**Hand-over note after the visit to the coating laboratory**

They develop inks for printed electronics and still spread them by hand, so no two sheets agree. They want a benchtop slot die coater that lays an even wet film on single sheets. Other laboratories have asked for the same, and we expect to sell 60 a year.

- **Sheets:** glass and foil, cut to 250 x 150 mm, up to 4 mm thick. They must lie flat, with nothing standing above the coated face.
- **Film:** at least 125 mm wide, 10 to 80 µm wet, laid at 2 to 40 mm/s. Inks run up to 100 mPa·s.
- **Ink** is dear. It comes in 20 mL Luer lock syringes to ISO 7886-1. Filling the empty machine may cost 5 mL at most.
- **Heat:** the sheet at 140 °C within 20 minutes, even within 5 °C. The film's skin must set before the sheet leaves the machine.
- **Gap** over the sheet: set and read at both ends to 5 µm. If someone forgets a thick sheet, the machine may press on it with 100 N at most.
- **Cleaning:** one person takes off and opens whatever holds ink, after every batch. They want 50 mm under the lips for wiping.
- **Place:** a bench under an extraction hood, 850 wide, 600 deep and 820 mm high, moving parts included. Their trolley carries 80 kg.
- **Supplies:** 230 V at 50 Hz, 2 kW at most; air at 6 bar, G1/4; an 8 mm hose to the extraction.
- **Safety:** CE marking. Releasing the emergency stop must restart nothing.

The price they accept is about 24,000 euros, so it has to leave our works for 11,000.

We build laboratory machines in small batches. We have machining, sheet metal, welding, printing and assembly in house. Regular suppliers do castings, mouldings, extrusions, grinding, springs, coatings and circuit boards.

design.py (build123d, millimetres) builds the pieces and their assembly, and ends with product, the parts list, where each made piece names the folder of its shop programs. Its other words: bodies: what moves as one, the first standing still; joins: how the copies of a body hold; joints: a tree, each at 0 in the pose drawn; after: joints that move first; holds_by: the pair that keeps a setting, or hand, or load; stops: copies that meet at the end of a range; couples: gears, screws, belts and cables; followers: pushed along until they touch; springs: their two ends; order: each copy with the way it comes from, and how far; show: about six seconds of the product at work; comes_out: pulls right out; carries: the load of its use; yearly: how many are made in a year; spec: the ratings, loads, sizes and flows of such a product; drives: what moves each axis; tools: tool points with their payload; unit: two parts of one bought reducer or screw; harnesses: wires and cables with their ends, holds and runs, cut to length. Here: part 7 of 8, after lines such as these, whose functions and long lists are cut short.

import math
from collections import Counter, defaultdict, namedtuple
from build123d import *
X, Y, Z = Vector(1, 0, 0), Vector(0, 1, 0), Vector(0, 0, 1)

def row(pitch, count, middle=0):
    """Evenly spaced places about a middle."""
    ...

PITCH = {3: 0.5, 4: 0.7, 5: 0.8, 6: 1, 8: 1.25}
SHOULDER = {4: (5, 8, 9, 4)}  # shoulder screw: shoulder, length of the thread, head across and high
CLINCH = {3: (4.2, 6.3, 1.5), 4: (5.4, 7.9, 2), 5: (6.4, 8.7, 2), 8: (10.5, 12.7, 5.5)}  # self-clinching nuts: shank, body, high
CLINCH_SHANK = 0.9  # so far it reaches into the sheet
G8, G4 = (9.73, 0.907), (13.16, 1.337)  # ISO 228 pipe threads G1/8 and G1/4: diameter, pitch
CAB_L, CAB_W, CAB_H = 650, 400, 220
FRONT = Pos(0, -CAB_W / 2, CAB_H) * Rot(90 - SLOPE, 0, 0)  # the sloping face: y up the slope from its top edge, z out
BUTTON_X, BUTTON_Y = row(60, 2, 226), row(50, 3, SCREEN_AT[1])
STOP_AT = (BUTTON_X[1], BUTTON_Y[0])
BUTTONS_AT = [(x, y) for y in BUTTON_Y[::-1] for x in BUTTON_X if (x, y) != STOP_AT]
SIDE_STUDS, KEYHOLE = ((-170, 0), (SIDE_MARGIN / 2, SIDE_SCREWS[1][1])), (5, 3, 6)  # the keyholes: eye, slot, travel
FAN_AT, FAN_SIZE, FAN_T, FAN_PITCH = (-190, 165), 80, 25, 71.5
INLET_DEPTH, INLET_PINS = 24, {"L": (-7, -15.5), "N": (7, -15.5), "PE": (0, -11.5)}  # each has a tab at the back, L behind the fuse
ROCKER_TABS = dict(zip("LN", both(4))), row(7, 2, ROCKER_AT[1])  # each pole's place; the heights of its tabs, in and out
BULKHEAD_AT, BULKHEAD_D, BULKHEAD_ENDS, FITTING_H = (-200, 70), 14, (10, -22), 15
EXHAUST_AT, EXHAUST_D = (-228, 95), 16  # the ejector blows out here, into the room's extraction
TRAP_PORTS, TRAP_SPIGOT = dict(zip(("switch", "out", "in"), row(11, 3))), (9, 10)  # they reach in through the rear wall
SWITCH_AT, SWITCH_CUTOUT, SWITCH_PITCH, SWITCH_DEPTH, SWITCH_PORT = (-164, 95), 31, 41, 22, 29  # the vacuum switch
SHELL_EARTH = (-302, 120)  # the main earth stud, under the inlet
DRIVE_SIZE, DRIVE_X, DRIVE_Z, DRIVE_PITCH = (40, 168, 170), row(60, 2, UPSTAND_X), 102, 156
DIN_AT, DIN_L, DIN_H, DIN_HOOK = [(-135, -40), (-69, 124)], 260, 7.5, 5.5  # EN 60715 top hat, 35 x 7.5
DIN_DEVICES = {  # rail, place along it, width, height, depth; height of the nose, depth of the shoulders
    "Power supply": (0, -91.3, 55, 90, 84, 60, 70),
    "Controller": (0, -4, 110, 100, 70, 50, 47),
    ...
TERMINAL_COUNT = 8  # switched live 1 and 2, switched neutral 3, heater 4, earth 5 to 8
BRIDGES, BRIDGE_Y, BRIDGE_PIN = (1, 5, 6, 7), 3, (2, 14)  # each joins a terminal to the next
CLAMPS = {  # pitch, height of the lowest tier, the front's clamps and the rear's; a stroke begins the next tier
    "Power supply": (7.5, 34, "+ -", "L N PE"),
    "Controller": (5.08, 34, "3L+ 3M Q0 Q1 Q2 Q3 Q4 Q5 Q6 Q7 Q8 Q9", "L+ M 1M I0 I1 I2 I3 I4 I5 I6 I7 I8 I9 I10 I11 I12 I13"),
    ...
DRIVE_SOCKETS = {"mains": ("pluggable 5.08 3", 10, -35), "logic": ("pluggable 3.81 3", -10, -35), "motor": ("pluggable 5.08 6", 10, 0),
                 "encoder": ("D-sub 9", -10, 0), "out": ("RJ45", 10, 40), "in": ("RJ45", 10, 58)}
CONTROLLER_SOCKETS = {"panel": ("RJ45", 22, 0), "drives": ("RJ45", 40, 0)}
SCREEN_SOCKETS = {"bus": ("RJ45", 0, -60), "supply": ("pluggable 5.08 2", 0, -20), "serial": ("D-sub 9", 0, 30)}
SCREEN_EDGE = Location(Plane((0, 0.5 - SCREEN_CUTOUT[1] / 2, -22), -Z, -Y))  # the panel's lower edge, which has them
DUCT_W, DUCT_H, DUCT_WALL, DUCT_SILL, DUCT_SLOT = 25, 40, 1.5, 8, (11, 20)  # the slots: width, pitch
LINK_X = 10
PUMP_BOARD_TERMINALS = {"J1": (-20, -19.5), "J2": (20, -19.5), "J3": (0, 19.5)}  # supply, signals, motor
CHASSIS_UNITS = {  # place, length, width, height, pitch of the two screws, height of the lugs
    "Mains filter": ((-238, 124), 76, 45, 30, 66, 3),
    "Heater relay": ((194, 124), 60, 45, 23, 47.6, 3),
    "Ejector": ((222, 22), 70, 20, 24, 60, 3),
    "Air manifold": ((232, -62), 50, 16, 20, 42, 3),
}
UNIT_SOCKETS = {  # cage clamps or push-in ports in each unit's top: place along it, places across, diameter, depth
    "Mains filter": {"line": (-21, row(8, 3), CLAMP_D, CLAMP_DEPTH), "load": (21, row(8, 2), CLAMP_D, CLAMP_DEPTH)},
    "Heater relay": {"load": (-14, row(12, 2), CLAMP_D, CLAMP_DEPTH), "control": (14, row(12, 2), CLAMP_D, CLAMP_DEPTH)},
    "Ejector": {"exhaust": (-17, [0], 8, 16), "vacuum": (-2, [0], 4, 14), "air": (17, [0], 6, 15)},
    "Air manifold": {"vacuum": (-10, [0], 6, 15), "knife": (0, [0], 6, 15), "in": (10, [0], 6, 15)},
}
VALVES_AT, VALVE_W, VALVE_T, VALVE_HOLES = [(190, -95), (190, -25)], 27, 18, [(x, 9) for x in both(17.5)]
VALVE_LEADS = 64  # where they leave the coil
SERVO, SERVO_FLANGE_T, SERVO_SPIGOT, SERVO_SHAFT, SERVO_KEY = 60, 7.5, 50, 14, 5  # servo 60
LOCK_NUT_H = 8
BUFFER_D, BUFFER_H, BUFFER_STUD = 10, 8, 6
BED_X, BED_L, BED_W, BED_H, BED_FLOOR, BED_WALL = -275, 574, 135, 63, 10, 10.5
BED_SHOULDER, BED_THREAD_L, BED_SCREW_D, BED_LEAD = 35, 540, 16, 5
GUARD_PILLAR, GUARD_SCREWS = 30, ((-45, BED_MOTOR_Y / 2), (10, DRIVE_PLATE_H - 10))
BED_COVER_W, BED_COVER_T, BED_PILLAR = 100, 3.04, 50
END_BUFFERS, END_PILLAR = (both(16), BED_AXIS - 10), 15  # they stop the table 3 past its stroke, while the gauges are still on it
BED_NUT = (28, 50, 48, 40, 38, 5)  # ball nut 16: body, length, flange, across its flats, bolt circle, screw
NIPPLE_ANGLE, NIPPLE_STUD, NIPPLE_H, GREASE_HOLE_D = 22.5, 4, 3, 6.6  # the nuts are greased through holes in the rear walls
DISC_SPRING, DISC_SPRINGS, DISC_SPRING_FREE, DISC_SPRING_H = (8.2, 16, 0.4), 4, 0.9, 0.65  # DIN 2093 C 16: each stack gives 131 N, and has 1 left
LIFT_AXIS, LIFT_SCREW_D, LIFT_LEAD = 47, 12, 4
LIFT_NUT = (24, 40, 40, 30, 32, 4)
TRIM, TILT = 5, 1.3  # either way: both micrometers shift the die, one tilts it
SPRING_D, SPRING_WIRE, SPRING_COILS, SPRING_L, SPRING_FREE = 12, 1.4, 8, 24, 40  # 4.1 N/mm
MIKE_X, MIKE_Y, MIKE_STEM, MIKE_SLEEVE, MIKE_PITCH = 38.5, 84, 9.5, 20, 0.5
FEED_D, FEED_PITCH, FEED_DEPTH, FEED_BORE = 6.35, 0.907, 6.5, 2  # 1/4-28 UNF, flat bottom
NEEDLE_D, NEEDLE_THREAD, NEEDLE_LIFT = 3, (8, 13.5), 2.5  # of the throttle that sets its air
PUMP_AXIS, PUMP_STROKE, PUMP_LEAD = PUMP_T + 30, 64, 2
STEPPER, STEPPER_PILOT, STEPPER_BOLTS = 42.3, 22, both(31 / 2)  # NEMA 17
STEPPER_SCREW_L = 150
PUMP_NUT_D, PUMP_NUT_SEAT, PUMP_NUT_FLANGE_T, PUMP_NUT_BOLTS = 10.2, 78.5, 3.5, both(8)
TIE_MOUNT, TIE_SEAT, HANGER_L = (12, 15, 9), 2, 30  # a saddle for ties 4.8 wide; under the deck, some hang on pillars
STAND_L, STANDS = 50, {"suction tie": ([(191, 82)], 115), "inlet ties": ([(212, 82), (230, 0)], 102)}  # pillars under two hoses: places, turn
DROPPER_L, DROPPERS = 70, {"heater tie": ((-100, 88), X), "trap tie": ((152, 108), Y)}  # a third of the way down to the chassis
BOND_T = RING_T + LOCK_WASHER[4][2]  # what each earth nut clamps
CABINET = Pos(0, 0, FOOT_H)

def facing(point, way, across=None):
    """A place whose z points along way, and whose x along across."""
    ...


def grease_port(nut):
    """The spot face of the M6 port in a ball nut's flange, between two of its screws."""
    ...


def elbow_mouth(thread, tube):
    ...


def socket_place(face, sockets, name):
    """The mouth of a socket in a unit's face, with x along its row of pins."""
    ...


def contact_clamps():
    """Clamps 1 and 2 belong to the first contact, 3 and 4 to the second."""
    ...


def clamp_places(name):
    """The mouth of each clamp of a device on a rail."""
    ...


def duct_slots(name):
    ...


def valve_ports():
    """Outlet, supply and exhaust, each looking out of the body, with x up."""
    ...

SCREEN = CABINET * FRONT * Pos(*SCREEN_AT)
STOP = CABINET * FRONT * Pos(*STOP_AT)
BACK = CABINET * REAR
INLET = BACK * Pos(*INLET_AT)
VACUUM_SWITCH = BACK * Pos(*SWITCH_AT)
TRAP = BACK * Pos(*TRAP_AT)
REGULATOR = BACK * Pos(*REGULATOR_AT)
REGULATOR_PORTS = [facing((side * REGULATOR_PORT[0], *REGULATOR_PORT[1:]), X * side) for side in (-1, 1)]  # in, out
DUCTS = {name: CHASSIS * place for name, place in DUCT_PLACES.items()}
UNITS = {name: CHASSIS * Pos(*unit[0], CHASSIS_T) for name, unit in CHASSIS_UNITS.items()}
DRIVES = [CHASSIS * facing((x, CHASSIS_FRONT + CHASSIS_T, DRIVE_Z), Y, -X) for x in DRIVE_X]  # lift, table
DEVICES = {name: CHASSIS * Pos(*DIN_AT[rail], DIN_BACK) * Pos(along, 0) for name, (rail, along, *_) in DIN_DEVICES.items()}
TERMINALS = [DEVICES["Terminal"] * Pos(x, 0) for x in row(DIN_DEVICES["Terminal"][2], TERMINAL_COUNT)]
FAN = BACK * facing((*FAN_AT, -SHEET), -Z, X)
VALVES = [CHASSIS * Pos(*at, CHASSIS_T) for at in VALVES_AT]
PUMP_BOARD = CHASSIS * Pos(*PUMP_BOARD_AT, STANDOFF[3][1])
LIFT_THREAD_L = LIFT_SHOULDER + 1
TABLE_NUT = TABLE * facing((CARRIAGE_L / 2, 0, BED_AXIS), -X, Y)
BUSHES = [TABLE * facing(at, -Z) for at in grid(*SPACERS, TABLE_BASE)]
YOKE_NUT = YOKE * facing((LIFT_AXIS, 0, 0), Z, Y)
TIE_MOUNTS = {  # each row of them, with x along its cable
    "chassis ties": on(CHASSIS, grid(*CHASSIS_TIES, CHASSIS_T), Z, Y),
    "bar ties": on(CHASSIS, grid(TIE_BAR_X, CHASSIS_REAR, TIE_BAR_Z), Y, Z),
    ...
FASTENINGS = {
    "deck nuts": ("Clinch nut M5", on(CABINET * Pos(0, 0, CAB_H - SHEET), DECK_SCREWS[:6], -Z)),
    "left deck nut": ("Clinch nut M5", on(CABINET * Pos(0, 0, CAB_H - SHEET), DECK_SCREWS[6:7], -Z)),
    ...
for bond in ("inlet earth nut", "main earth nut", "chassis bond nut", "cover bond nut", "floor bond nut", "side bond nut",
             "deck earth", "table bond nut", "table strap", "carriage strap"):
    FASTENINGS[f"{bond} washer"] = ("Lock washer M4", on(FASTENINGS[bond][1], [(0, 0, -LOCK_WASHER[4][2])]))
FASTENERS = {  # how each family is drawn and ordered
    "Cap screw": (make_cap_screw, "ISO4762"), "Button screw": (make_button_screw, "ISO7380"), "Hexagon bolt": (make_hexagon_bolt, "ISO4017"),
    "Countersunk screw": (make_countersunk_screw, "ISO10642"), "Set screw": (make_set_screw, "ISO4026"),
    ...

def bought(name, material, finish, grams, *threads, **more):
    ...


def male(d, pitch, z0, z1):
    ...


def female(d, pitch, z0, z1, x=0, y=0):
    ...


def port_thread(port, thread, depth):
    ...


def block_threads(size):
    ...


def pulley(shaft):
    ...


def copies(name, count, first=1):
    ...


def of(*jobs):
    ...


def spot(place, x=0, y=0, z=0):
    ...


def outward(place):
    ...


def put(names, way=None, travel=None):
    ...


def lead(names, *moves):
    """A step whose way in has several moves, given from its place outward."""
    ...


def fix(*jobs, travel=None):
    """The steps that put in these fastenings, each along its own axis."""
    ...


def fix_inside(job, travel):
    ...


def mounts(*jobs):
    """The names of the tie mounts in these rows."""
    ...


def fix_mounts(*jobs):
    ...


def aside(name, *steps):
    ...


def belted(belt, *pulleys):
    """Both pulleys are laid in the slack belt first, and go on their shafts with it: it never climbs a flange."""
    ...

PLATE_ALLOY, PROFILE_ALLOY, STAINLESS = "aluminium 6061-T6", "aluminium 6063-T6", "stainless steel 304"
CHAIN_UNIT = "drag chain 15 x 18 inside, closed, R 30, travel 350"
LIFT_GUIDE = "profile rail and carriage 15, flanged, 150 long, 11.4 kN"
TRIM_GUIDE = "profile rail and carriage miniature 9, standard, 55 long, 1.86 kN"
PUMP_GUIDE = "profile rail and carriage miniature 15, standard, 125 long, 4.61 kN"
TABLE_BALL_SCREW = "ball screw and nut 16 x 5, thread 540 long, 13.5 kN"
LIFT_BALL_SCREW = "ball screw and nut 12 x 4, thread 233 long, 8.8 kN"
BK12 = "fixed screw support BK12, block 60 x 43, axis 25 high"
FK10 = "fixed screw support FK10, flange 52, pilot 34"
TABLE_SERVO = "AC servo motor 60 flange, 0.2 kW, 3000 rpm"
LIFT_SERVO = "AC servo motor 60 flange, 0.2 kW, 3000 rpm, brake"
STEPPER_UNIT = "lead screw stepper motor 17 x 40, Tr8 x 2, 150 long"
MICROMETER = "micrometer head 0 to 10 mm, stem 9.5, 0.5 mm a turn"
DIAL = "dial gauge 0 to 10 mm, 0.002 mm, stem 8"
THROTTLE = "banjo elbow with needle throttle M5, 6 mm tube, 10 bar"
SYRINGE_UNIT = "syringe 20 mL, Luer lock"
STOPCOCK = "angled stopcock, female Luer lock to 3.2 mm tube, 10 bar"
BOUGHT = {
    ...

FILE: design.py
    "Table ball nut": bought(TABLE_BALL_SCREW, "bearing steel", "grey steel", 220, female(BED_SCREW_D, BED_LEAD, -10, 40),
                             port_thread(grease_port(BED_NUT), (6, 1), NIPPLE_STUD + 2)),
    "Grease nipple": bought("flush grease nipple M6, DIN 3405 A", "steel", "zinc steel", 1.5, male(6, 1, 0, -NIPPLE_STUD)),
    "Table support": bought(BK12, "steel C45", "blackened steel", 361),
    "Table support inner": bought(BK12, "bearing steel", "ground steel", 39),
    "Table lock nut": bought("precision lock nut M12 x 1, 22 x 8, radial screws", "alloy steel 42CrMo4", "blackened steel", 16, female(12, 1, 0, LOCK_NUT_H)),
    "Table bearing inner": {"bought": "BEARING 6000"},
    "Table bearing outer": {"bought": "BEARING 6000"},
    "Table circlip": bought("shaft circlip DIN 471 10 x 1, groove 9.6 x 1.1", "spring steel", "blackened steel", 0.4, flexible=True),
    "Table motor case": bought(TABLE_SERVO, "aluminium and steel", "#38383c paint", 783),
    "Table motor shaft": bought(TABLE_SERVO, "steel C45", "steel", 117),
    "Table screw pulley": pulley(10),
    "Motor pulley": pulley(SERVO_SHAFT),
    "Table belt": bought("timing belt round-tooth 3 mm, 9 wide, endless, 312 long, 104 teeth", "rubber", "black rubber", 6, flexible=True),
    "Buffer": bought("rubber buffer with stud 10 x 8, M4 x 6", "rubber", "black rubber", 1.7, male(4, 0.7, 0, -BUFFER_STUD)),
    "Fork sensor": bought("slotted photoelectric sensor, 5 mm fork, PNP 24 V", "pbt", "#8c8c8c plastic", 4),
    "Cable chain": bought(CHAIN_UNIT, "pa6 glass filled", "#9a9a9a plastic", 172),
    "Chain end": bought(CHAIN_UNIT, "pa6 glass filled", "#9a9a9a plastic", 6),
    "Levelling shim": bought("laminated shim ring 8.2 x 15 x 0.5, peels by 0.025, 200 C", STAINLESS, "stainless steel", 0.5),
    "Thrust washer": bought("hardened thrust washer AS 0821, 8 x 21 x 1", "spring steel", "ground steel", 2.3),
    "Disc spring": bought("disc spring DIN 2093 C, 16 x 8.2 x 0.4, 154 N", "spring steel 51CrV4", "blackened steel", 0.47, flexible=True),
    "Tray spacer": bought("steatite spacer 4.3 x 8 x 3", "ceramic", "white ceramic", 0.3),
    "Vacuum seal": bought("O-ring 225 x 2 of closed-cell sponge cord, FKM", "sponge rubber FKM", "black rubber", 1.5),
    "Cartridge heater": bought("cartridge heater 6.5 x 120, 230 V 200 W", STAINLESS, "stainless steel", 19),
    "Temperature probe": bought("temperature probe K, 3 x 30, 400 C, with miniature plug for 220 C", STAINLESS, "stainless steel", 6),
    "Probe socket": bought("miniature thermocouple socket K, 220 C", "PPS", "green plastic", 4),
    "Heater terminal block": bought("steatite terminal block, 2 poles with 5 screw clamps each, 250 V 10 A, 350 C", "ceramic", "white ceramic", 22),
    "Thermal cutout": bought("one-shot bimetal disc cut-out, ceramic, 180 C, opens when hot and stays open, screw clamps, 10 A", "ceramic", "white ceramic", 6),
    "Vacuum elbow": bought("banjo elbow M5, 4 mm tube, FKM seals, 200 C", "brass", "nickel", 8, male(5, 0.8, 0, -4)),
    "Lift rail": bought(LIFT_GUIDE, "bearing steel", "ground steel", 218),
    "Lift block": bought(LIFT_GUIDE, "bearing steel", "ground steel", 170, *block_threads("15")),
    "Lift ball screw": bought(LIFT_BALL_SCREW, "bearing steel", "bright steel", 220, male(LIFT_SCREW_D, LIFT_LEAD, 0, LIFT_THREAD_L), male(10, 1, -40, -28)),
    "Lift ball nut": bought(LIFT_BALL_SCREW, "bearing steel", "grey steel", 130, female(LIFT_SCREW_D, LIFT_LEAD, -10, 30),
                            port_thread(grease_port(LIFT_NUT), (6, 1), NIPPLE_STUD + 2)),
    "Lift support": bought(FK10, "steel C45", "blackened steel", 118),
    "Lift support inner": bought(FK10, "bearing steel", "ground steel", 23),
    "Lift lock nut": bought("precision lock nut M10 x 1, 20 x 8, radial screws", "alloy steel 42CrMo4", "blackened steel", 13, female(10, 1, 0, LOCK_NUT_H)),
    "Lift bearing inner": {"bought": "BEARING 608"},
    "Lift bearing outer": {"bought": "BEARING 608"},
    "Lift circlip": bought("shaft circlip DIN 471 8 x 0.8, groove 7.6 x 0.9", "spring steel", "blackened steel", 0.2, flexible=True),
    "Lift motor case": bought(LIFT_SERVO, "aluminium and steel", "#38383c paint", 1050),
    "Lift motor shaft": bought(LIFT_SERVO, "steel C45", "steel", 117),
    "Lift screw pulley": pulley(8),
    "Lift belt": bought("timing belt round-tooth 3 mm, 9 wide, endless, 234 long, 78 teeth", "rubber", "black rubber", 4.6, flexible=True),
    "Trim rail": bought(TRIM_GUIDE, "bearing steel", "ground steel", 21),
    "Trim block": bought(TRIM_GUIDE, "bearing steel", "ground steel", 16, *block_threads("mini 9")),
    "Trim spring": bought(f"compression spring {SPRING_WIRE} x {SPRING_D} x {SPRING_FREE}, {SPRING_COILS} coils, 4.1 N/mm", "spring steel", "spring steel", 4),
    "Micrometer sleeve": bought(MICROMETER, "steel", "#78787c paint", 17, female(5, MIKE_PITCH, 0, MIKE_SLEEVE)),
    "Micrometer spindle": bought(MICROMETER, "steel", "#78787c paint", 20, male(5, MIKE_PITCH, -6, MIKE_SLEEVE + TRIM)),
    "Feed elbow": bought("banjo elbow 1/4-28 UNF, flat bottom, 3.2 mm tube", "PEEK", "#b8a888 plastic", 2, male(FEED_D, FEED_PITCH, 0, -FEED_DEPTH)),
    "Bleed plug": bought("finger-tight plug 1/4-28 UNF, flat bottom", "PEEK", "#b8a888 plastic", 1.2, male(FEED_D, FEED_PITCH, 2, -FEED_DEPTH)),
    "Gauge case": bought(DIAL, "aluminium", "#d4d2e0 paint", 130),
    "Gauge plunger": bought(DIAL, "steel", "ground steel", 10),
    "Knife fitting": bought(THROTTLE, "brass", "nickel", 10, male(5, 0.8, 0, -4), female(NEEDLE_D, PITCH[NEEDLE_D], *NEEDLE_THREAD)),
    "Knife needle": bought(THROTTLE, "brass", "nickel", 1.2, male(NEEDLE_D, PITCH[NEEDLE_D], *(z + NEEDLE_LIFT for z in NEEDLE_THREAD))),
    "Pump rail": bought(PUMP_GUIDE, "bearing steel", "ground steel", 133),
    "Pump block": bought(PUMP_GUIDE, "bearing steel", "ground steel", 59, *block_threads("mini 15")),
    "Pump motor case": bought(STEPPER_UNIT, "die-cast aluminium", "aluminium", 54, *[female(3, 0.5, 0, -4.5, x, y) for x in STEPPER_BOLTS for y in STEPPER_BOLTS]),
    "Pump motor stator": bought(STEPPER_UNIT, "laminated steel", "black paint", 220),
    "Pump lead screw": bought(STEPPER_UNIT, STAINLESS, "steel", 52, male(8, PUMP_LEAD, 3, STEPPER_SCREW_L)),
    "Pump nut": bought(STEPPER_UNIT, "brass", "brass", 14, female(8, PUMP_LEAD, PUMP_NUT_SEAT - 10, PUMP_NUT_SEAT + 5)),
    "Syringe barrel": bought(SYRINGE_UNIT, "PP", "clear", 7),
    "Syringe plunger": bought(SYRINGE_UNIT, "PP", "white plastic", 7),
    "Luer adapter": bought(STOPCOCK, "PEEK", "#b8a888 plastic", 1.2),
    "Stopcock plug": bought(STOPCOCK, "PTFE", "white plastic", 1.1),
}
STANDARD = {kind: {"bought": f"{FASTENERS[kind.rpartition(' ')[0]][1]} {kind.split()[-1]}"} for kind, _ in FASTENINGS.values()}
STANDARD["Square nut M3"].update(material="steel", finish="zinc steel", grams=0.3, threads=[female(3, 0.5, 0, 1.8)])
STANDARD["Lock washer M4"].update(material="spring steel", finish="zinc steel", grams=0.2)
STANDARD["Shoulder screw M4x6"] = bought("shoulder screw 5 x 6, M4, 12.9", "alloy steel 12.9", "blackened steel", 3.4, male(4, PITCH[4], 0, -SHOULDER[4][1]))
STANDARD["Shoulder screw M4x30"] = bought("shoulder screw 5 x 30, M4, 12.9", "alloy steel 12.9", "blackened steel", 7.1, male(4, PITCH[4], 0, -SHOULDER[4][1]))
STANDARD["Thumb screw M4x25"].update(material=STAINLESS, finish="stainless steel", grams=10, threads=[male(4, 0.7, 0, -25)])
STANDARD["Thumb screw M4x40"].update(material=STAINLESS, finish="stainless steel", grams=12, threads=[male(4, 0.7, 0, -40)])
STANDARD["Clinch nut M8"] = bought("self-clinching nut M8, for sheet from 1.4", "steel", "zinc steel", 3.5, female(8, PITCH[8], -CLINCH_SHANK, CLINCH[8][2]))
for pillar in (END_PILLAR, GUARD_PILLAR, BED_PILLAR, DROPPER_L):
    STANDARD[f"Pillar M4x{pillar}"].update(material="brass", finish="nickel", grams=0.36 * pillar, threads=[male(4, 0.7, 0, -8), female(4, 0.7, pillar, pillar - 8)])

BUTTON_NAMES = ("start button", "stop button", "reset button", "vacuum button", "prime button")
ON_RAILS = {  # what snaps on which rail
    **{copy: device[0] for name, device in DIN_DEVICES.items() for copy in copies(name, TERMINAL_COUNT if name == "Terminal" else 1)},
    **dict(zip(copies("End stop", 4), (0, 0, 1, 1))),
}
OUT = Vector(outward(STOP))  # square to the sloping front

ORDER = [
    # cabinet
    put("Cabinet shell-1"), *fix("deck nuts", "rear nuts", "foot nuts"), put(of("floor standoffs", "shell earth", "floor earth"), -Z, 20),
    *fix("shell earth nut", "floor earth nut"),
    aside("left side", put("Left side-1"), *fix("left deck nut")), put("@left side", -X, 40),
    aside("right side", put("Right side-1"), *fix("right deck nut", "side nuts")), put("@right side", X, 40),
    *[step for k, nut in enumerate(of("foot locks"), 1) for step in (aside(f"foot {k}", put(f"Rubber foot-{k}"), put(nut, Z, 30)), put(f"@foot {k}", -Z, 30))],
    put(["Touch panel-1", "Touch glass-1"], OUT, 80),
    lead(copies("Panel clamp", 2), OUT * 2.5, X * 6, Y * 120, Z * CAB_H), lead(copies("Panel clamp", 2, 3), OUT * 2.5, X * -6, Y * 120, Z * CAB_H),
    lead(of("panel clamps"), OUT * -25, Y * 100, Z * CAB_H),

    put(copies("Button barrel", 5) + copies("Button cap", 5), OUT, 60), put("Stop disc-1", OUT, 40), put(["Stop body-1", "Stop head-1"], OUT, 60),
    lead([*copies("Button nut", 5), "Stop nut-1"], OUT * -20, Y * 100, Z * CAB_H),
    lead([*copies("Button contacts", 5), "Stop contacts-1"], OUT * -10, Y * 100, Z * CAB_H),
    put(["Mains inlet-1", "Mains rocker-1"], Y, 40), *fix("inlet"), *fix_inside("inlet nuts", 35),
    put(["Bulkhead union-1", "Exhaust union-1"], Y, 40), put(["Bulkhead nut-1", "Exhaust nut-1"], -Y, 25),
    put(["Vacuum trap-1", "Trap bowl-1"], Y, 40), *fix("trap"),
    put("Filter regulator-1", Y, 40), *fix("regulator"), put("Regulator fitting-1", X, 15), put("Regulator fitting-2", -X, 15),
    aside("chassis", put("Chassis-1"), *fix("chassis nuts", "valve nuts"), put(of("board standoffs", "chassis earth"), -Z, 20), *fix("chassis earth nut"),
          *fix("drive studs", travel=12), put(copies("Servo drive", 2), Z, 200), *fix("servo drives"),
          put(copies("Device rail", 2), Z, 200), *fix("device rails"), put([f"{name} duct-1" for name in DUCTS], Z, 200), *fix("ducts"),
          *[put(copy, Z, 200) for copy in ON_RAILS], put(copies("Terminal bridge", len(BRIDGES)), Z, 20),
          *fix("stands"), *fix_mounts("chassis ties", "bar ties", *STANDS),
          put([f"{name}-1" for name in CHASSIS_UNITS], Z, 200), *fix("chassis units"), put("Pump board-1", Z, 200), *fix("pump board"),
          aside("valves", put(copies("Solenoid valve", 2)), put(copies("Valve elbow", 4)[::2], Y, 10),
                put(copies("Valve elbow", 4)[1::2] + copies("Silencer", 2), -Y, 10)),
          put("@valves", Z, 200), *fix("valves")),
    put("@chassis", Z, 240), *fix("chassis"), put("Vacuum switch-1", Y, 40), *fix("vacuum switch"), *fix("vacuum switch nuts", travel=35),
    put("Fan-1", -Y, 30), *fix("fan"), *fix_inside("fan nuts", 12),
    *[step for nut in ("inlet earth nut", "main earth nut") for job in (f"{nut} washer", nut) for step in fix_inside(job, 60)],
    *[lead(of(job), Z * 40, X * 60) for job in ("floor bond nut washer", "floor bond nut")],
    *fix("chassis bond nut washer", "chassis bond nut"), put([f"{name} duct lid-1" for name in DUCTS], Z, 200),
    # deck
    aside("deck", put("Deck-1"),
          aside("right handle", put("Handle-1"), put(copies("Handle collar", 2), -X, 50)), put("@right handle", X, 50),
          aside("left handle", put("Handle-2"), put(copies("Handle collar", 2, 3), X, 50)), put("@left handle", -X, 50), *fix("handles", "hangers", "droppers"),
          *fix_mounts(*DROPPERS, "table motor ties", "gantry ties", "left ties", "middle ties", "hose ties", "bed ties", "chain tie")),
    put("@deck", Z, 60), *fix("deck"), *[lead(of(job), Z * -60, Y * 60) for job in ("deck earth washer", "deck earth")],
    # table axis
    aside("table axis", put("Bed-1"), put(copies("Table rail", 2), Z, 70), *fix("bed rails"), put(copies("Table block", 4), X, 200),
          aside("carriage", put("Table carriage-1"), put(copies("Buffer", 2, 3), -X, 20),
                put(["Table ball screw-1", "Table ball nut-1"], X, 600), *fix("table nut"), put("Grease nipple-1", outward(TABLE_NUT * grease_port(BED_NUT)), 10),
                put(["Table support-1", "Table support inner-1"], -X, 80), put("Table lock nut-1", -X, 40),
                put(["Table bearing inner-1", "Table bearing outer-1"], X, 20), put("Table circlip-1", X, 10)),
          put("@carriage", Z, 80), *fix("carriage", "table support", "cover pillars"), put(of("slot nuts"), X, BED_L),
          aside("end plate", put("End plate-1"), *fix("buffer pillars"), put(copies("Buffer", 2), -X, 20)), put("@end plate", X, 40), *fix("end plate"),
          put("Bearing cap-1", X, 20), *fix("bearing cap"),
          aside("table drive", put("Drive plate-1"), put(["Table motor case-1", "Table motor shaft-1"], X, 40), *fix("table motor", "table motor washers", "table motor nuts")),
          put("@table drive", -X, 120), *fix("drive plate"),
          belted("Table belt-1", "Table screw pulley-1", "Motor pulley-1"), put("@table belt", -X, 30), *fix("table screw pulley", "table motor pulley", travel=15),
          *fix("guard pillars"), put("Belt guard-1", -X, 40), *fix("belt guard"),
          put(copies("Fork sensor", 3), Y, 30), *fix("bed sensors"), put("Sensor flag-1", Z, 40), *fix("table flag")),
    put("@table axis", Z, 40), *fix("bed", "bed dowels"), put("Bed cover-1", Z, 40), *fix("bed cover"),
    put(["Cable chain-1", "Chain end-1"], Z, 100), *fix("chain"),
    # table
    aside("carriage plate", put("Carriage plate-1"), *fix_mounts("loop tie")), put("@carriage plate", Z, 30), *fix("carriage plate"),
    aside("chain bracket", put("Chain bracket-1"), *fix_mounts("tow tie"), *fix("tow tie nut")),
    lead("@chain bracket", X * -30, Y * -100), *fix("chain bracket", "chain end", "chain end nuts"),
    put("Insulating board-1", Z, 20), put("Heater guard-1", Z, 20), *fix("heater guard"),
    put(copies("Table spacer", 4), Z, 20), put(copies("Levelling shim", 4), Z, 20),
    aside("table", put("Table-1"), put("Vacuum elbow-1", -Z, 20),
          aside("heater", put("Heater block-1"), put(copies("Cartridge heater", 4) + ["Temperature probe-1"], -Y, 160), *fix("heaters", travel=10)),
          put("@heater", -Z, 30), *fix("heater block"), put("Probe socket-1", -Y, 30), put("Heater terminal block-1", -Z, 20), *fix("heater terminals"),
          put(copies("Cable clip", 2), -Z, 10), *fix("clips"), put(copies("Zero pad", 2), Z, 20), *fix("zero pads"),
          put("Thermal cutout-1", -Z, 20), *fix("cut-out", "table earth", "table earth nut", "table bond nut washer", "table bond nut"),
          put(copies("Tray spacer", 3), X, 10), put(copies("Tray spacer", 3, 4), -X, 10),
          aside("priming tray", put("Priming tray-1"), put("Tray end-1", -Y, 10), put("Tray end-2", Y, 10)), put("@priming tray", X, 20),
          aside("drip tray", put("Drip tray-1"), put("Tray end-3", Y, 10), put("Tray end-4", -Y, 10)), put("@drip tray", -X, 20), *fix("trays")),
    put("@table", Z, 40),
    *[step for k in range(len(BUSHES)) for step in (
        aside(f"bush {k + 1}", put(f"Table bush-{k + 1}"), *[put(disc, Z, 30) for disc in copies("Disc spring", DISC_SPRINGS, k * DISC_SPRINGS + 1)],
              put(f"Thrust washer-{k + 1}", Z, 30)),
        lead(f"@bush {k + 1}", Z * -30, Y * BUSHES[k].position.Y), lead(of("table")[k], Z * -37, Y * BUSHES[k].position.Y))],
    *fix("table strap washer", "table strap", "carriage strap washer", "carriage strap", travel=15),
    put("Vacuum seal-1", Z, 20), put("Vacuum plate-1", Z, 20), put(copies("Plate clamp", 3), Z, 20), *fix("vacuum plate"),
    # gantry
    aside("gantry", put(copies("Gusset", 2)), put(copies("Gantry foot", 2), -Z, 20), *fix("gussets"),
          put(copies("Upright", 2), X, 20), *fix("uprights"), put("Cross plate-1", X, 20), *fix("cross plate"),
          *fix_mounts("upright ties", "cross ties", "riser tie")),
    put("@gantry", Z, 150), *fix("gantry feet", "gantry dowels", travel=30),
    # lift
    aside("lift", put("Lift body-1"), put("Lift rail-1", X, 80), *fix("lift rail"), put("Lift block-1", Z, 160),
          aside("slide", put("Lift slide-1"), put(copies("Buffer", 2, 5), Z, 20),
                put("Nut yoke-1", -Z, 20), *fix("float pin"),
                put(["Lift ball screw-1", "Lift ball nut-1"], -Z, 220), *fix("lift nut"), put("Grease nipple-2", outward(YOKE_NUT * grease_port(LIFT_NUT)), 10),
                put(["Lift bearing inner-1", "Lift bearing outer-1"], -Z, 20), put("Lift circlip-1", -Z, 10)),
          put("@slide", X, 60), *fix("lift slide", travel=60),
          aside("lift top", put("Lift top plate-1"), put(["Lift support-1", "Lift support inner-1"], -Z, 30), *fix("lift support")),
          put("@lift top", Z, 80), *fix("lift top"), put("Lift lock nut-1", Z, 40),
          aside("lift bottom", put("Lift bottom cap-1"), *fix("nut buffer pillars"), put(copies("Buffer", 2, 7), Z, 20)),
          put("@lift bottom", -Z, 70), *fix("lift bottom"),
          put("Lift strip-1", -Z, 280), *fix("lift strip"),
          aside("lift drive", put("Motor plate-1"), put(["Lift motor case-1", "Lift motor shaft-1"], -Z, 40), *fix("lift motor")),
          put("@lift drive", Z, 140), *fix("motor plate washers", "motor plate"),
          belted("Lift belt-1", "Lift screw pulley-1", "Motor pulley-2"), put("@lift belt", Z, 30), *fix("lift screw pulley", "lift motor pulley", travel=15),
          put("Belt cover-1", Z, 40), *fix("belt cover"),
          put(copies("Fork sensor", 3, 4), -Y, 30), *fix("lift sensors"), put("Lift flag-1", X, 30), *fix("lift flag")),
    put("@lift", Z, 300), *fix("lift", "lift dowels"), put(copies("Servo plug", 4), Y, 20),
    # syringe pump
    aside("pump", put("Pump base-1"), put("Pump rail-1", -X, 30), *fix("pump rail"), put("Pump block-1", -Y, 80),
          aside("cradle", put("Syringe cradle-1"), put("Barrel keeper-1", -Y, 10), *fix("barrel keeper")), put("@cradle", -X, 30),
          aside("pump drive", put("Pump motor bracket-1"), put(["Pump motor case-1", "Pump motor stator-1", "Pump lead screw-1"], -Y, 160), *fix("pump motor"),
                aside("pusher", put("Pump pusher-1"), put("Pump nut-1", -Y, 20), *fix("pump nut"), put("Syringe keeper-1", Y, 10), *fix("plunger keeper")),
                put("@pusher", Y, 140)),
          put("@pump drive", -X, 60), *fix("pump blocks"), *fix("pusher", travel=35),
          put(copies("Fork sensor", 2, 7), -Z, 30), *fix("pump sensors"), put("Sensor flag-2", -X, 60), *fix("pump flag")),
    put("@pump", -X, 120), *fix("pump", travel=120),
    aside("heat shield", put("Heat shield-1"),
          aside("pump tray", put("Pump tray-1"), put("Pump tray end-1", Y, 10), put("Pump tray end-2", -Y, 10)), put("@pump tray", Z, 30),
          put(copies("Tray spacer", 2, 7), Z, 20)),
    put("@heat shield", -X, 100), *fix("pump tray"),
    put(["Syringe barrel-1", "Syringe plunger-1"], -X, 80), put("Syringe clamp-1", -X, 60), *fix("syringe clamp"),
    lead(["Luer adapter-1", "Stopcock plug-1"], Y * 8, X * -100),
    # head and die
    aside("head", put("Head bracket-1"), put(copies("Trim rail", 2), X, 20), *fix("trim rails"), put(copies("Trim block", 2), -Z, 50),
          put(copies("Trim spring", 2), X, 30),
          aside("trim slide", put("Trim slide-1"), *fix("tilt pin"), put(copies("Spring lug", 2), -X, 10), *fix("spring lugs", travel=30)),
          put("@trim slide", X, 30), *fix("trim slide"),
          aside("carrier", put("Die carrier-1"), *fix("die pins")), put("@carrier", X, 30), *fix("tilt washers", "tilt locks", travel=25),
          put(copies("Micrometer bracket", 2), Z, 60), *fix("micrometer brackets"),
          put(copies("Micrometer sleeve", 2) + copies("Micrometer spindle", 2), Z, 70), *fix("micrometers")),
    put("@head", X, 60), *fix("head bracket"),
    aside("die", put("Die back-1"), *fix("die dowels"), put("Die shim-1", X, 20), put("Die front-1", X, 20), *fix("die bolts"),
          put(["Feed elbow-1", "Bleed plug-1"], -X, 20), put(copies("Gauge clamp", 2), X, 20), *fix("gauge clamps")),
    put("@die", -Y, 320), *fix("die"),
    put(copies("Gauge case", 2) + copies("Gauge plunger", 2), Z, 200), *fix("gauges"),
    # air knife
    put(copies("Post flange", 2), Z, 30), *fix("post flanges"), put(copies("Post", 2), Z, 40), *fix("posts"),
    aside("air knife", put("Knife body-1"), put("Knife lip-1", -X, 10), *fix("knife lip"), put(["Knife fitting-1", "Knife needle-1"], Z, 10),
          put(copies("Knife arm", 2), Z, 20), put(copies("Post clamp", 2), -Z, 20), *fix("knife arms", "post clamps")),
    put("@air knife", Z, 200), put("Hot surface sign-1", Z, 20),
    lead("Chain grommet-1", Z * 12, Y * -100), lead(["Table motor grommet-1", "Hose grommet-1"], Z * 12, Y * 100), lead("Gantry grommet-1", Z * 20, X * 100),
    put("Lift motor grommet-1", -X, 100),
    aside("rear cover", put("Rear cover-1"), put(of("cover earth"), Y, 20), *fix("cover earth nut", "cover bond nut washer", "cover bond nut")),
    put("@rear cover", Y, 30), *fix("rear cover"),
    aside("side cover", put("Side cover-1"), put(copies("Keyhole stud", 4) + of("side earth"), X, 20), *fix("side earth nut", "side bond nut washer", "side bond nut")),
    lead("@side cover", Y * KEYHOLE[2], X * 30), *fix("side cover"),
]


# ---------------------------------------------------------------- how a harness is written

Stop = namedtuple("Stop", "name words start way")  # an end or a hold: where the free length starts, and its direction there
STAND_OFF = {"ferrule": 5, "screw": 2, "ring": 11, "spade": 12, "pluggable": 10, "D-sub": 34, "RJ45": 22, "JST PH": 2.4, "JST SM": 12}
STRAIGHT = 0.3  # of a bend's radius: so far a run goes straight on from a stop


def xyz(vector):
    return [round(v, 3) + 0 for v in vector]


def end(name, copy, by, place, **more):
    """The wires leave the place along its z; the pins lie along its x, as does a ring's stud."""
    out = place.z_axis.direction
    words = {**({"on": copy} if copy else {}), "by": by, "at": spot(place), "out": xyz(out), "row": xyz(place.x_axis.direction), **more}
    return Stop(name, words, place.position + out * next((mm for kind, mm in STAND_OFF.items() if by.startswith(kind)), 0), out)


def clamped(name, copy, frame, pins, out, by="ferrule", **more):
    """An end of single wires, at these points of a frame."""
    middle = sum(map(Vector, pins.values()), Vector()) / len(pins)
    return end(name, copy, by, frame * facing(middle, out, X), pins={pin: spot(frame, *at) for pin, at in pins.items()}, **more)


def hold(name, at, along, **more):
    return Stop(name, {**more, "at": xyz(at), "along": xyz(along)}, Vector(at), along)


def ties(job, bundle):
    """The ties of one row of mounts, round a bundle so thick."""
    return [hold(f"{job} {k}", spot(place, z=TIE_MOUNT[2] + bundle / 2), place.x_axis.direction, tie=copy)
            for k, (copy, place) in enumerate(zip(mounts(job), TIE_MOUNTS[job]), 1)]


def lead_out(stop, toward, radius):
    """The corner that turns a run from a stop's own direction toward a point, if it needs one."""
    chord = toward - stop.start
    way = -stop.way if "along" in stop.words and chord.dot(stop.way) < 0 else stop.way
    aim = chord.normalized().dot(way)
    square_branch = set(stop.words) == {"at", "along"} and aim < 0.01
    return [] if aim > 0.9999 or square_branch else [stop.start + way * (STRAIGHT * radius + min(radius, chord.length / (2.001 + 2 * aim)))]


def bent(corners, radius):
    """The length of a way whose corners are rounded, and then three points of each bend."""
    length, points = sum((b - a).length for a, b in zip(corners, corners[1:])), []
    for k, (a, b, c) in enumerate(zip(corners, corners[1:], corners[2:])):
        before, after = (b - a).normalized(), (c - b).normalized()
        half = math.radians(before.get_angle(after)) / 2
        if half < 0.1:
            points.append(b)
            continue
        room = min((b - a).length / (2 if k else 1), (c - b).length / (2 if k < len(corners) - 3 else 1))
        r, inward, onward = min(radius, room / math.tan(half)), (after - before).normalized(), (after + before).normalized()
        length -= 2 * r * (math.tan(half) - half)
        points += [b + inward * r * (1 / math.cos(half) - math.cos(turn)) + onward * r * math.sin(turn) for turn in row(2 * half / 3, 3)]
    return [round(length, 1), *map(xyz, points)]


def run(radius, *steps, slack=0, **more):
    """A run over stops, and round the corners given between them."""
    stops, via, corners = [steps[0]], [steps[0].name], []
    for step in steps[1:]:
        if not isinstance(step, Stop):
            corners.append(Vector(step))
            continue
        way = [stops[-1].start, *corners, step.start]
        length, *points = bent([way[0], *lead_out(stops[-1], way[1], radius), *corners, *lead_out(step, way[-2], radius), way[-1]], radius)
        via += [length + slack, *(map(xyz, corners) if more.get("dressed") else points), step.name]
        stops, corners = [*stops, step], []
    return stops, {"via": via, **more}


def harness(name, after, runs, wires=(), cables=(), **all_ends):
    """A wire names a clamp by its device, whichever of that device's ends has it."""
    stops = {stop.name: stop.words for some, _ in runs for stop in some}
    ends = {name: words | all_ends for name, words in stops.items() if "out" in words or words.get("by") == "strip"}
    clamps = {f"{name.split('/')[0]}.{pin}": f"{name}.{pin}" for name, words in ends.items() for pin in words.get("pins", ())}
    return {"name": name, "after": after, "ends": ends, "holds": {name: words for name, words in stops.items() if name not in ends},
            "runs": [words for _, words in runs], "cables": list(cables),
            "wires": [[net, clamps.get(a, a), clamps.get(b, b), *rest] for net, a, b, *rest in wires]}


def cable(kind, d, first, last, *cores, **more):
    return {"kind": kind, "d": d, "from": first.name, "to": last.name, **({"cores": [list(core) for core in cores]} if cores else {}), **more}


def single(name, after, kind, d, radius, *steps, slack=0, **more):
    """One hose or ready-made cable."""
    return harness(name, after, [run(radius, *steps, slack=slack)], cables=[cable(kind, d, steps[0], steps[-1], **more)])


def device_end(copy, *pins):
    """Some clamps on one side of a device on a rail."""
    name, _, k = copy.partition("-")
    places = {pin: clamp_places(name)[pin] for pin in pins}
    return clamped(f"{copy}/{pins[0]}", f"{name}-{k or 1}", TERMINALS[int(k) - 1] if k else DEVICES[name], places, Y * math.copysign(1, places[pins[0]].Y))


def unit_end(name, socket, pins=""):
    """The cage clamps, if pins are named, or else the push-in port in the top of a unit on the chassis."""
    (x, ys, *_), high = UNIT_SOCKETS[name][socket], CHASSIS_UNITS[name][3]
    if pins:
        return clamped(f"{name}/{socket}", f"{name}-1", UNITS[name], {pin: (x, y, high) for pin, y in zip(pins.split(), ys) if pin != "_"}, Z)
    return end(f"{name} {socket}", f"{name}-1", "fitting", UNITS[name] * Pos(x, 0, high))


def board_end(ref):
    x, y = PUMP_BOARD_TERMINALS[ref]
    out = Y * math.copysign(1, y)
    return Stop(ref, {"board": "Pump board-1", "ref": ref, "out": xyz(out)}, Vector(spot(PUMP_BOARD, x, y, 5.5)) + out * 10, out)


def drive_end(axis, socket):
    k = ("lift", "table").index(axis)
    return end(f"{axis} drive {socket}", f"Servo drive-{k + 1}", DRIVE_SOCKETS[socket][0],
               socket_place(DRIVES[k] * Pos(0, 0, DRIVE_SIZE[2]), DRIVE_SOCKETS, socket), keyed="label")


def ring_end(name, stud, job, out, **more):
    """A ring terminal on a stud, under the lock washer of that fastening."""
    place = FASTENINGS[job][1][0]
    return end(name, *of(stud), "ring M4", facing(spot(place, z=-BOND_T), out, place.z_axis.direction), **more)


def slot_near(at):
    """The duct along x that lies nearest, and the x of its nearest slot."""
    duct = min(("Main", "Front"), key=lambda name: abs(DUCTS[name].position.Y - at.Y))
    return duct, min((round(DUCTS[duct].position.X + x) for x in duct_slots(duct)), key=lambda x: abs(x - at.X))


def station(duct, x, level):
    return hold(f"{duct} {x}", (x, *spot(DUCTS[duct], z=level)[1:]), X)


def ducted(wires, level, radius, others, beyond):
    """The runs of wires that lie so high in the ducts.

    Those of each device, and each of the other ends, leave by the nearest slot. beyond: the x at which a run turns off past the main duct's end, and its steps.
    """
    groups, branches, runs = defaultdict(set), defaultdict(list, Main=[beyond]), []
    for copy, pin in (clamp.split(".") for wire in wires for clamp in wire[1:3]):
        if copy.partition("-")[0] in CLAMPS:
            groups[copy, slot_near(device_end(copy, pin).start)].add(pin)
    for stop in [device_end(copy, *sorted(pins)) for (copy, _), pins in groups.items()] + others:
        ahead = stop.start + stop.way * 1.5 * radius
        duct, x = slot_near(ahead)
        root = station(duct, x, level).start
        outside = root + Y * (DUCT_W / 2 + radius) * (1 if ahead.Y > root.Y - DUCT_W / 2 else -1)
        if abs(stop.way.Y) > 0.5 and stop.way.dot(root - outside) > 0:  # it faces the slot
            corners = [outside if stop.way.dot(outside - stop.start) > radius or ahead.Z - root.Z > radius else (root + outside) / 2]
        else:
            corners = [outside, *[(outside.X, outside.Y, ahead.Z)] * (ahead.Z - root.Z > 2 * radius and stop.way.Z >= 0), ahead]
        branches[duct].append((x, [*corners, stop]))
    if len(branches) > 1:
        branches["Front"].append((LINK_X, [station("Main", LINK_X, level)]))
        branches["Main"].append((LINK_X, []))
    for duct, ways in branches.items():
        xs = sorted(x for x, _ in ways)
        forks = sorted(set(xs[1:-1]))  # the trunk itself turns out at the first and last slot
        runs.append(run(radius, *(station(duct, x, level) for x in forks), **{"in": f"{duct} duct-1"}))
        for x, steps in ways:
            fork = min(forks, key=lambda at: abs(at - x))
            runs += [run(radius, station(duct, fork, level), *[station(duct, x, level).start] * (x != fork), *steps, dressed=True)] if steps else []
    return runs


# ---------------------------------------------------------------- wiring and hoses in the cabinet

# The control wires are insulated for mains voltage too, so both share the ducts.
LIVE, NEUTRAL, EARTH, CONTROL, RETURN = "1.5 mm2 brown", "1.5 mm2 light blue", "1.5 mm2 green-yellow", "0.5 mm2 600 V dark blue", "0.5 mm2 600 V white"
MAINS_LEVEL, CONTROL_LEVEL, MAINS_R, CONTROL_R = 12, 27, 9, 7  # heights in the ducts; bends
CABINET_OPEN = of("fan nuts")[-1]  # the cabinet is wired after this step

MAINS_WIRES = [
    ("L", "Breaker.2", "Contactor.1", LIVE, 5.6), ("N", "Breaker.4", "Contactor.3", NEUTRAL, 5.6),
    ("L", "Breaker.2", "Power supply.L", LIVE, 0.5), ("N", "Breaker.4", "Power supply.N", NEUTRAL, 0.5),  # twin ferrules at the breaker
    *[wire for pin, axis in enumerate(("lift", "table"), 1) for wire in (
        ("L1", f"Terminal-1.{pin}", f"{axis} drive mains.1", LIVE, 1.1), ("N1", f"Terminal-3.{pin}", f"{axis} drive mains.2", NEUTRAL, 1.1),
        ("PE", f"Terminal-8.{pin}", f"{axis} drive mains.3", EARTH))],
    ("L_HEAT", "Heater fuse.2", "Heater relay.1", LIVE, 3.5), ("HEAT", "Heater relay.2", "Terminal-4.1", LIVE, 3.5),
    ("PE", "main earth.1", "Terminal-5.1", EARTH), ("PE", "Terminal-5.2", "chassis earth.1", EARTH),
    ("PE", "Terminal-6.1", "Mains filter.PE", EARTH), ("PE", "Terminal-6.2", "Power supply.PE", EARTH),
]

MAINS_LINKS = {  # behind the rear rail: how far each stands out, and its wire
    "Contactor L1": (12, ("L1", "Contactor.2", "Terminal-1.3", LIVE, 5.6)),
    "Contactor N1": (18, ("N1", "Contactor.4", "Terminal-3.3", NEUTRAL, 5.6)),
    "Fuse link": (8, ("L1", "Terminal-2.3", "Heater fuse.1", LIVE, 3.5)),
}

SENSOR_NETS = ("TABLE_LEFT", "TABLE_HOME", "TABLE_RIGHT", "LIFT_LOW", "LIFT_HOME", "LIFT_HIGH", "PUMP_FULL", "PUMP_EMPTY")
FED = [  # from the supply block: plus, minus, amps
    ("Power supply.+", "Power supply.-", 3.6), ("Controller.L+", "Controller.M", 0.5), ("Safety relay.33", "Controller.3M", 1.1),
    ("Analogue module.L+", "Analogue module.M", 0.1), ("Safety relay.A1", "Safety relay.A2", 0.1), ("Sensor block.+", "Sensor block.-", 0.2),
    ("Safety relay.23", "Contactor.A2", 0.2), ("start button.1", "Controller.1M", 0.1), ("screen.1", "screen.2", 0.3),
    ("lift drive logic.1", "lift drive logic.2", 0.6), ("table drive logic.1", "table drive logic.2", 0.3),
]
BUTTON_CLAMPS = {**dict.fromkeys(BUTTON_NAMES, "12"), "stop button": "34", "emergency stop": "1234"}  # both stops open their circuits
BUTTON_INPUTS = {"start button": "I0", "stop button": "I1", "vacuum button": "I3", "prime button": "I4"}
BUTTON_FEEDS = [f"{name}.{BUTTON_CLAMPS[name][0]}" for name in BUTTON_INPUTS]
CONTROL_WIRES = [
    *[wire for k, (plus, minus, amps) in enumerate(FED, 1) for wire in (
        ("+24V", f"Supply block.P{k}", plus, CONTROL, amps), ("GND", f"Supply block.M{k}", minus, RETURN, amps))],
    *[wire for k, unit in enumerate(("fan", "vacuum switch"), 13) for wire in (
        ("+24V", f"Supply block.P{k}", f"{unit}.1", "AWG22 red", 0.1), ("GND", f"Supply block.M{k}", f"{unit}.2", "AWG22 black", 0.1))],
    ("GND>PE", "Supply block.M18", "Terminal-7.1", "0.5 mm2 600 V green-yellow"),
    # inputs
    *[("+24V", a, b, CONTROL, 0.1) for a, b in zip(BUTTON_FEEDS, BUTTON_FEEDS[1:])],  # twin ferrules
    *[(name.split()[0].upper(), f"{name}.{BUTTON_CLAMPS[name][1]}", f"Controller.{pin}", CONTROL, 0.01) for name, pin in BUTTON_INPUTS.items()],
    *[(net, f"Sensor block.{k}", f"Controller.I{k + 4}", CONTROL, 0.01) for k, net in enumerate(SENSOR_NETS, 1)],
    ("VACUUM_OK", "vacuum switch.3", "Controller.I13", "AWG22 yellow", 0.01),
    # outputs
    ("PUMP_STEP", "Controller.Q0", "J2.2", CONTROL, 0.01), ("PUMP_DIR", "Controller.Q1", "J2.3", CONTROL, 0.01),
    ("PUMP_ON", "Controller.Q2", "J2.1", CONTROL, 0.01),
    ("KNIFE_ON", "Controller.Q3", "knife valve.1", "AWG22 red", 0.13), ("GND", "Supply block.M15", "knife valve.2", "AWG22 black", 0.13),
    ("VACUUM_ON", "Controller.Q4", "vacuum valve.1", "AWG22 red", 0.13), ("GND", "Supply block.M16", "vacuum valve.2", "AWG22 black", 0.13),
    ("HEAT_ON", "Controller.Q5", "Heater relay.3", CONTROL, 0.02), ("GND", "Supply block.M17", "Heater relay.4", RETURN, 0.02),
    ("POWER_ON", "Controller.Q6", "Safety relay.13", CONTROL, 0.2),  # the controller drops the contactor too, if the probe reads too hot
    # emergency stop: two channels. The relay drops the contactor, takes the torque off both drives, and cuts the supply of the pump and of all outputs.
    # It closes again only when the reset button is pressed while the contactor is open; input I2 tells the controller.
    *[(clamp, f"Safety relay.{clamp}", f"emergency stop.{k}", CONTROL, 0.05) for k, clamp in enumerate(("S11", "S12", "S21", "S22"), 1)],
    ("S33", "Safety relay.S33", "Contactor.21", CONTROL, 0.05), ("RESET", "Contactor.22", "reset button.1", CONTROL, 0.05),
    ("S34", "reset button.2", "Safety relay.S34", CONTROL, 0.05),
    ("COIL", "Safety relay.14", "Contactor.A1", CONTROL, 0.2),
    *[("STO", "Safety relay.24", f"{axis} drive logic.3", CONTROL, 0.02) for axis in ("lift", "table")],  # twin ferrule
    ("SAFE_24V>+24V", "Safety relay.34", "J1.1", CONTROL, 0.6), ("GND", "Supply block.M12", "J1.2", RETURN, 0.6),
    ("SAFE_24V", "Safety relay.34", "Controller.3L+", CONTROL, 0.5), ("SAFE_24V", "Controller.3L+", "Controller.I2", CONTROL, 0.01),  # twin ferrules
]
AIR_HOSE, VACUUM_HOSE, PATCH = ("clear PU hose 6x4", 6, 26), ("white PTFE hose 4x2.5", 4, 16), ("Cat6", 4.5, 24)  # kind, diameter, bends
EXHAUST_HOSE = ("white PTFE hose 8x6", 8, 45)


def valve_end(valve, port):
    return end(f"valve {valve + 1} port {port + 1}", f"Valve elbow-{2 * valve + port + 1}", "fitting", VALVES[valve] * valve_ports()[port] * elbow_mouth(G8[0], 6))


def trap_end(port):
    return end(f"trap {port}", "Vacuum trap-1", "fitting", TRAP * facing((TRAP_PORTS[port], 0, -TRAP_SPIGOT[1]), -Z))


def inlet_tab(name, x, y):
    return end(name, "Mains inlet-1", "spade 4.8", INLET * facing((x, y, -INLET_DEPTH), -Z, X))


def mains_harnesses():
    poles, (tab_in, tab_out) = ROCKER_TABS
    inlet = clamped("inlet", "Mains inlet-1", INLET, {pole: (x, tab_out, -INLET_DEPTH) for pole, x in poles.items()}, -Z, "spade 4.8")
    inlet_earth = inlet_tab("inlet earth", *INLET_PINS["PE"])
    stud, main_earth = ring_end("earth stud", "shell earth", "inlet earth nut", Y), ring_end("main earth", "shell earth", "main earth nut", -Y)
    others = [ring_end("chassis earth", "chassis earth", "chassis bond nut", -Y), unit_end("Mains filter", "line", "PE _ _"), unit_end("Heater relay", "load", "1 2"),
              drive_end("lift", "mains"), drive_end("table", "mains")]
    filtered, breaker = unit_end("Mains filter", "load", "L2 N2"), device_end("Breaker", "1", "3")
    above, behind = filtered.start + Z * 1.5 * MAINS_R, breaker.start + Y * 1.5 * MAINS_R
    return [
        *[harness(f"Inlet link {pole}", CABINET_OPEN, [run(1.3 * MAINS_R, inlet_tab("socket", *INLET_PINS[pole]), inlet_tab("switch", poles[pole], tab_in))],
                  [(f"{pole}_CORD", "socket.1", "switch.1", wire, 6.1)]) for pole, wire in zip(poles, (LIVE, NEUTRAL))],  # fully insulated receptacles
        harness("Inlet leads", CABINET_OPEN, [run(2 * MAINS_R, inlet, unit_end("Mains filter", "line", "_ L N"))],
                [("L_IN", "inlet.L", "Mains filter.L", LIVE, 6.1), ("N_IN", "inlet.N", "Mains filter.N", NEUTRAL, 6.1)]),
        harness("Inlet earth", CABINET_OPEN, [run(MAINS_R, inlet_earth, stud, slack=10)], [("PE", "inlet earth.1", "earth stud.1", EARTH)]),
        harness("Filter leads", CABINET_OPEN, [run(MAINS_R, filtered, above, (above.X, behind.Y, above.Z), behind, breaker, dressed=True)],
                [("L0", "Mains filter.L2", "Breaker.1", LIVE, 6.1), ("N0", "Mains filter.N2", "Breaker.3", NEUTRAL, 6.1)]),
        *[harness(name, CABINET_OPEN, [run(MAINS_R, a, a.start + Y * reach, b.start + Y * reach, b, dressed=True)], [wire])
          for name, (reach, wire) in MAINS_LINKS.items() for a, b in [[device_end(*clamp.split(".")) for clamp in wire[1:3]]]],
        harness("Mains", CABINET_OPEN, ducted(MAINS_WIRES, MAINS_LEVEL, MAINS_R, others, (SHELL_EARTH[0], [main_earth])), MAINS_WIRES),
    ]


def control_harness():
    """In the ducts, and on from the main duct's right end along the chassis to the valves and the buttons."""
    others = [drive_end("lift", "logic"), drive_end("table", "logic"), board_end("J1"), board_end("J2"), unit_end("Heater relay", "control", "3 4"),
              end("fan", "Fan-1", "lead", FAN * facing((-25, FAN_SIZE / 2, FAN_T - 4), Y, X)),
              end("screen", "Touch panel-1", SCREEN_SOCKETS["supply"][0], socket_place(SCREEN * SCREEN_EDGE, SCREEN_SOCKETS, "supply")),
              end("vacuum switch", "Vacuum switch-1", "lead", VACUUM_SWITCH * facing((0, -11, -SWITCH_DEPTH), -Z, X))]
    side = ties("chassis ties", 10.5)[::-1]
    valves = [end(f"{name} valve", f"Solenoid valve-{k}", "lead", place * facing((VALVE_LEADS, 0, VALVE_T / 2), X, Y))
              for k, (name, place) in enumerate(zip(("knife", "vacuum"), VALVES), 1)]
    forks = [hold(f"to the {valve.name}", (side[0].start.X, valve.start.Y + 16, side[0].start.Z), Y) for valve in valves]
    front = CABINET * FRONT
    rows = [hold(f"button row {k}", spot(front, sum(BUTTON_X) / 2, y - 10, -85), front.y_axis.direction) for k, y in enumerate(BUTTON_Y, 1)]
    buttons = [(name, f"Button contacts-{k}", at) for k, (name, at) in enumerate(zip(BUTTON_NAMES, BUTTONS_AT), 1)]
    runs = ducted(CONTROL_WIRES, CONTROL_LEVEL, CONTROL_R, others, (side[0].start.X, [side[0]]))
    runs.append(run(2 * CONTROL_R, side[0], forks[1], side[1], forks[0], side[2], rows[0].start - rows[0].way * 20, *rows, cover="spiral"))
    runs += [run(2 * CONTROL_R, fork, valve) for fork, valve in zip(forks, valves)]
    for name, copy, at in [*buttons, ("emergency stop", "Stop contacts-1", STOP_AT)]:
        pins = {pin: contact_clamps()[pin] for pin in BUTTON_CLAMPS[name]}
        runs.append(run(2 * CONTROL_R, rows[BUTTON_Y.index(at[1])], clamped(name, copy, front * Pos(*at), pins, -Z)))
    return harness("Control", CABINET_OPEN, runs, CONTROL_WIRES)


def bus_cables():
    top = DEVICES["Controller"] * Pos(0, 0, DIN_HOOK + DIN_DEVICES["Controller"][4])
    panel, drives = (end(f"controller {name}", "Controller-1", "RJ45", socket_place(top, CONTROLLER_SOCKETS, name)) for name in CONTROLLER_SOCKETS)
    screen = end("screen bus", "Touch panel-1", "RJ45", socket_place(SCREEN * SCREEN_EDGE, SCREEN_SOCKETS, "bus"), exit=xyz(-OUT))
    screen, first = screen._replace(start=screen.start - screen.way * 8 - OUT * 15, way=-OUT), drive_end("lift", "in")
    over = panel.start + Z * 32
    return [single("Panel bus", CABINET_OPEN, *PATCH, panel, over, (screen.start.X, -110, over.Z), (screen.start.X, -160, 70), screen, amps=0.1),
            single("Drive bus", CABINET_OPEN, *PATCH, drives, drives.start + Z * 45, first.start + Y * 34 - X * 50, first.start + Y * 34, first, amps=0.1),
            single("Drive link", CABINET_OPEN, *PATCH, drive_end("lift", "out"), drive_end("table", "in"), amps=0.1)]


def air_hoses():
    bulkhead = BACK * Pos(*BULKHEAD_AT)
    outside, inside = (end("bulkhead", "Bulkhead union-1", "fitting", bulkhead * facing(Z * z, Z * z)) for z in BULKHEAD_ENDS)
    regulator = end("regulator", "Regulator fitting-2", "fitting", REGULATOR * REGULATOR_PORTS[1] * Pos(0, 0, FITTING_H))
    switch = end("switch port", "Vacuum switch-1", "fitting", VACUUM_SWITCH * facing(Z * -SWITCH_PORT, -Z))
    exhaust = end("exhaust", "Exhaust union-1", "fitting", BACK * facing((*EXHAUST_AT, BULKHEAD_ENDS[1]), -Z))
    blown, sensed = unit_end("Ejector", "exhaust"), trap_end("switch")
    return [single("Air supply", CABINET_OPEN, *AIR_HOSE, regulator, outside),
            single("Air inlet", CABINET_OPEN, *AIR_HOSE, inside, *ties("inlet ties", AIR_HOSE[1]), unit_end("Air manifold", "in")),
            *[single(f"Air to the {name} valve", CABINET_OPEN, *AIR_HOSE, unit_end("Air manifold", name), valve_end(k, 1)) for k, name in enumerate(("knife", "vacuum"))],
            single("Ejector air", CABINET_OPEN, *AIR_HOSE, valve_end(1, 0), unit_end("Ejector", "air")),
            single("Ejector suction", CABINET_OPEN, *VACUUM_HOSE, unit_end("Ejector", "vacuum"), *ties("suction tie", VACUUM_HOSE[1]), trap_end("out")),
            single("Ejector exhaust", CABINET_OPEN, *EXHAUST_HOSE, blown, (*xyz(blown.start)[:2], exhaust.start.Z), exhaust),
            single("Vacuum sensing", CABINET_OPEN, *VACUUM_HOSE, sensed, *((at.X, switch.start.Y - 24, at.Z) for at in (sensed.start, switch.start)), switch)]


# ---------------------------------------------------------------- cables and hoses through the deck
# They are threaded first and get their ends on the machine; those in the cabinet are reached through its rear and side openings.

MOTOR_R, TABLE_R, SENSOR_R, PROBE_R, HEATER_R = 42, 22, 14, 10, 7  # bends
LIFT_PLUG_Z = dict(zip((3, 4, 5), row(13, 3)))  # by the sensor's number, above the hole that their leads pass
MOTOR_CORES = [("U", "brown", 1.6), ("V", "black", 1.6), ("W", "grey", 1.6), ("PE", "green-yellow", 0), ("BRAKE+", "red", 0.3), ("BRAKE-", "white", 0.3)]
ENCODER_CORES = [("5V", "red", 0.15), ("0V", "black", 0.15), ("DATA+", "green", 0.01), ("DATA-", "yellow", 0.01)]  # twisted pairs
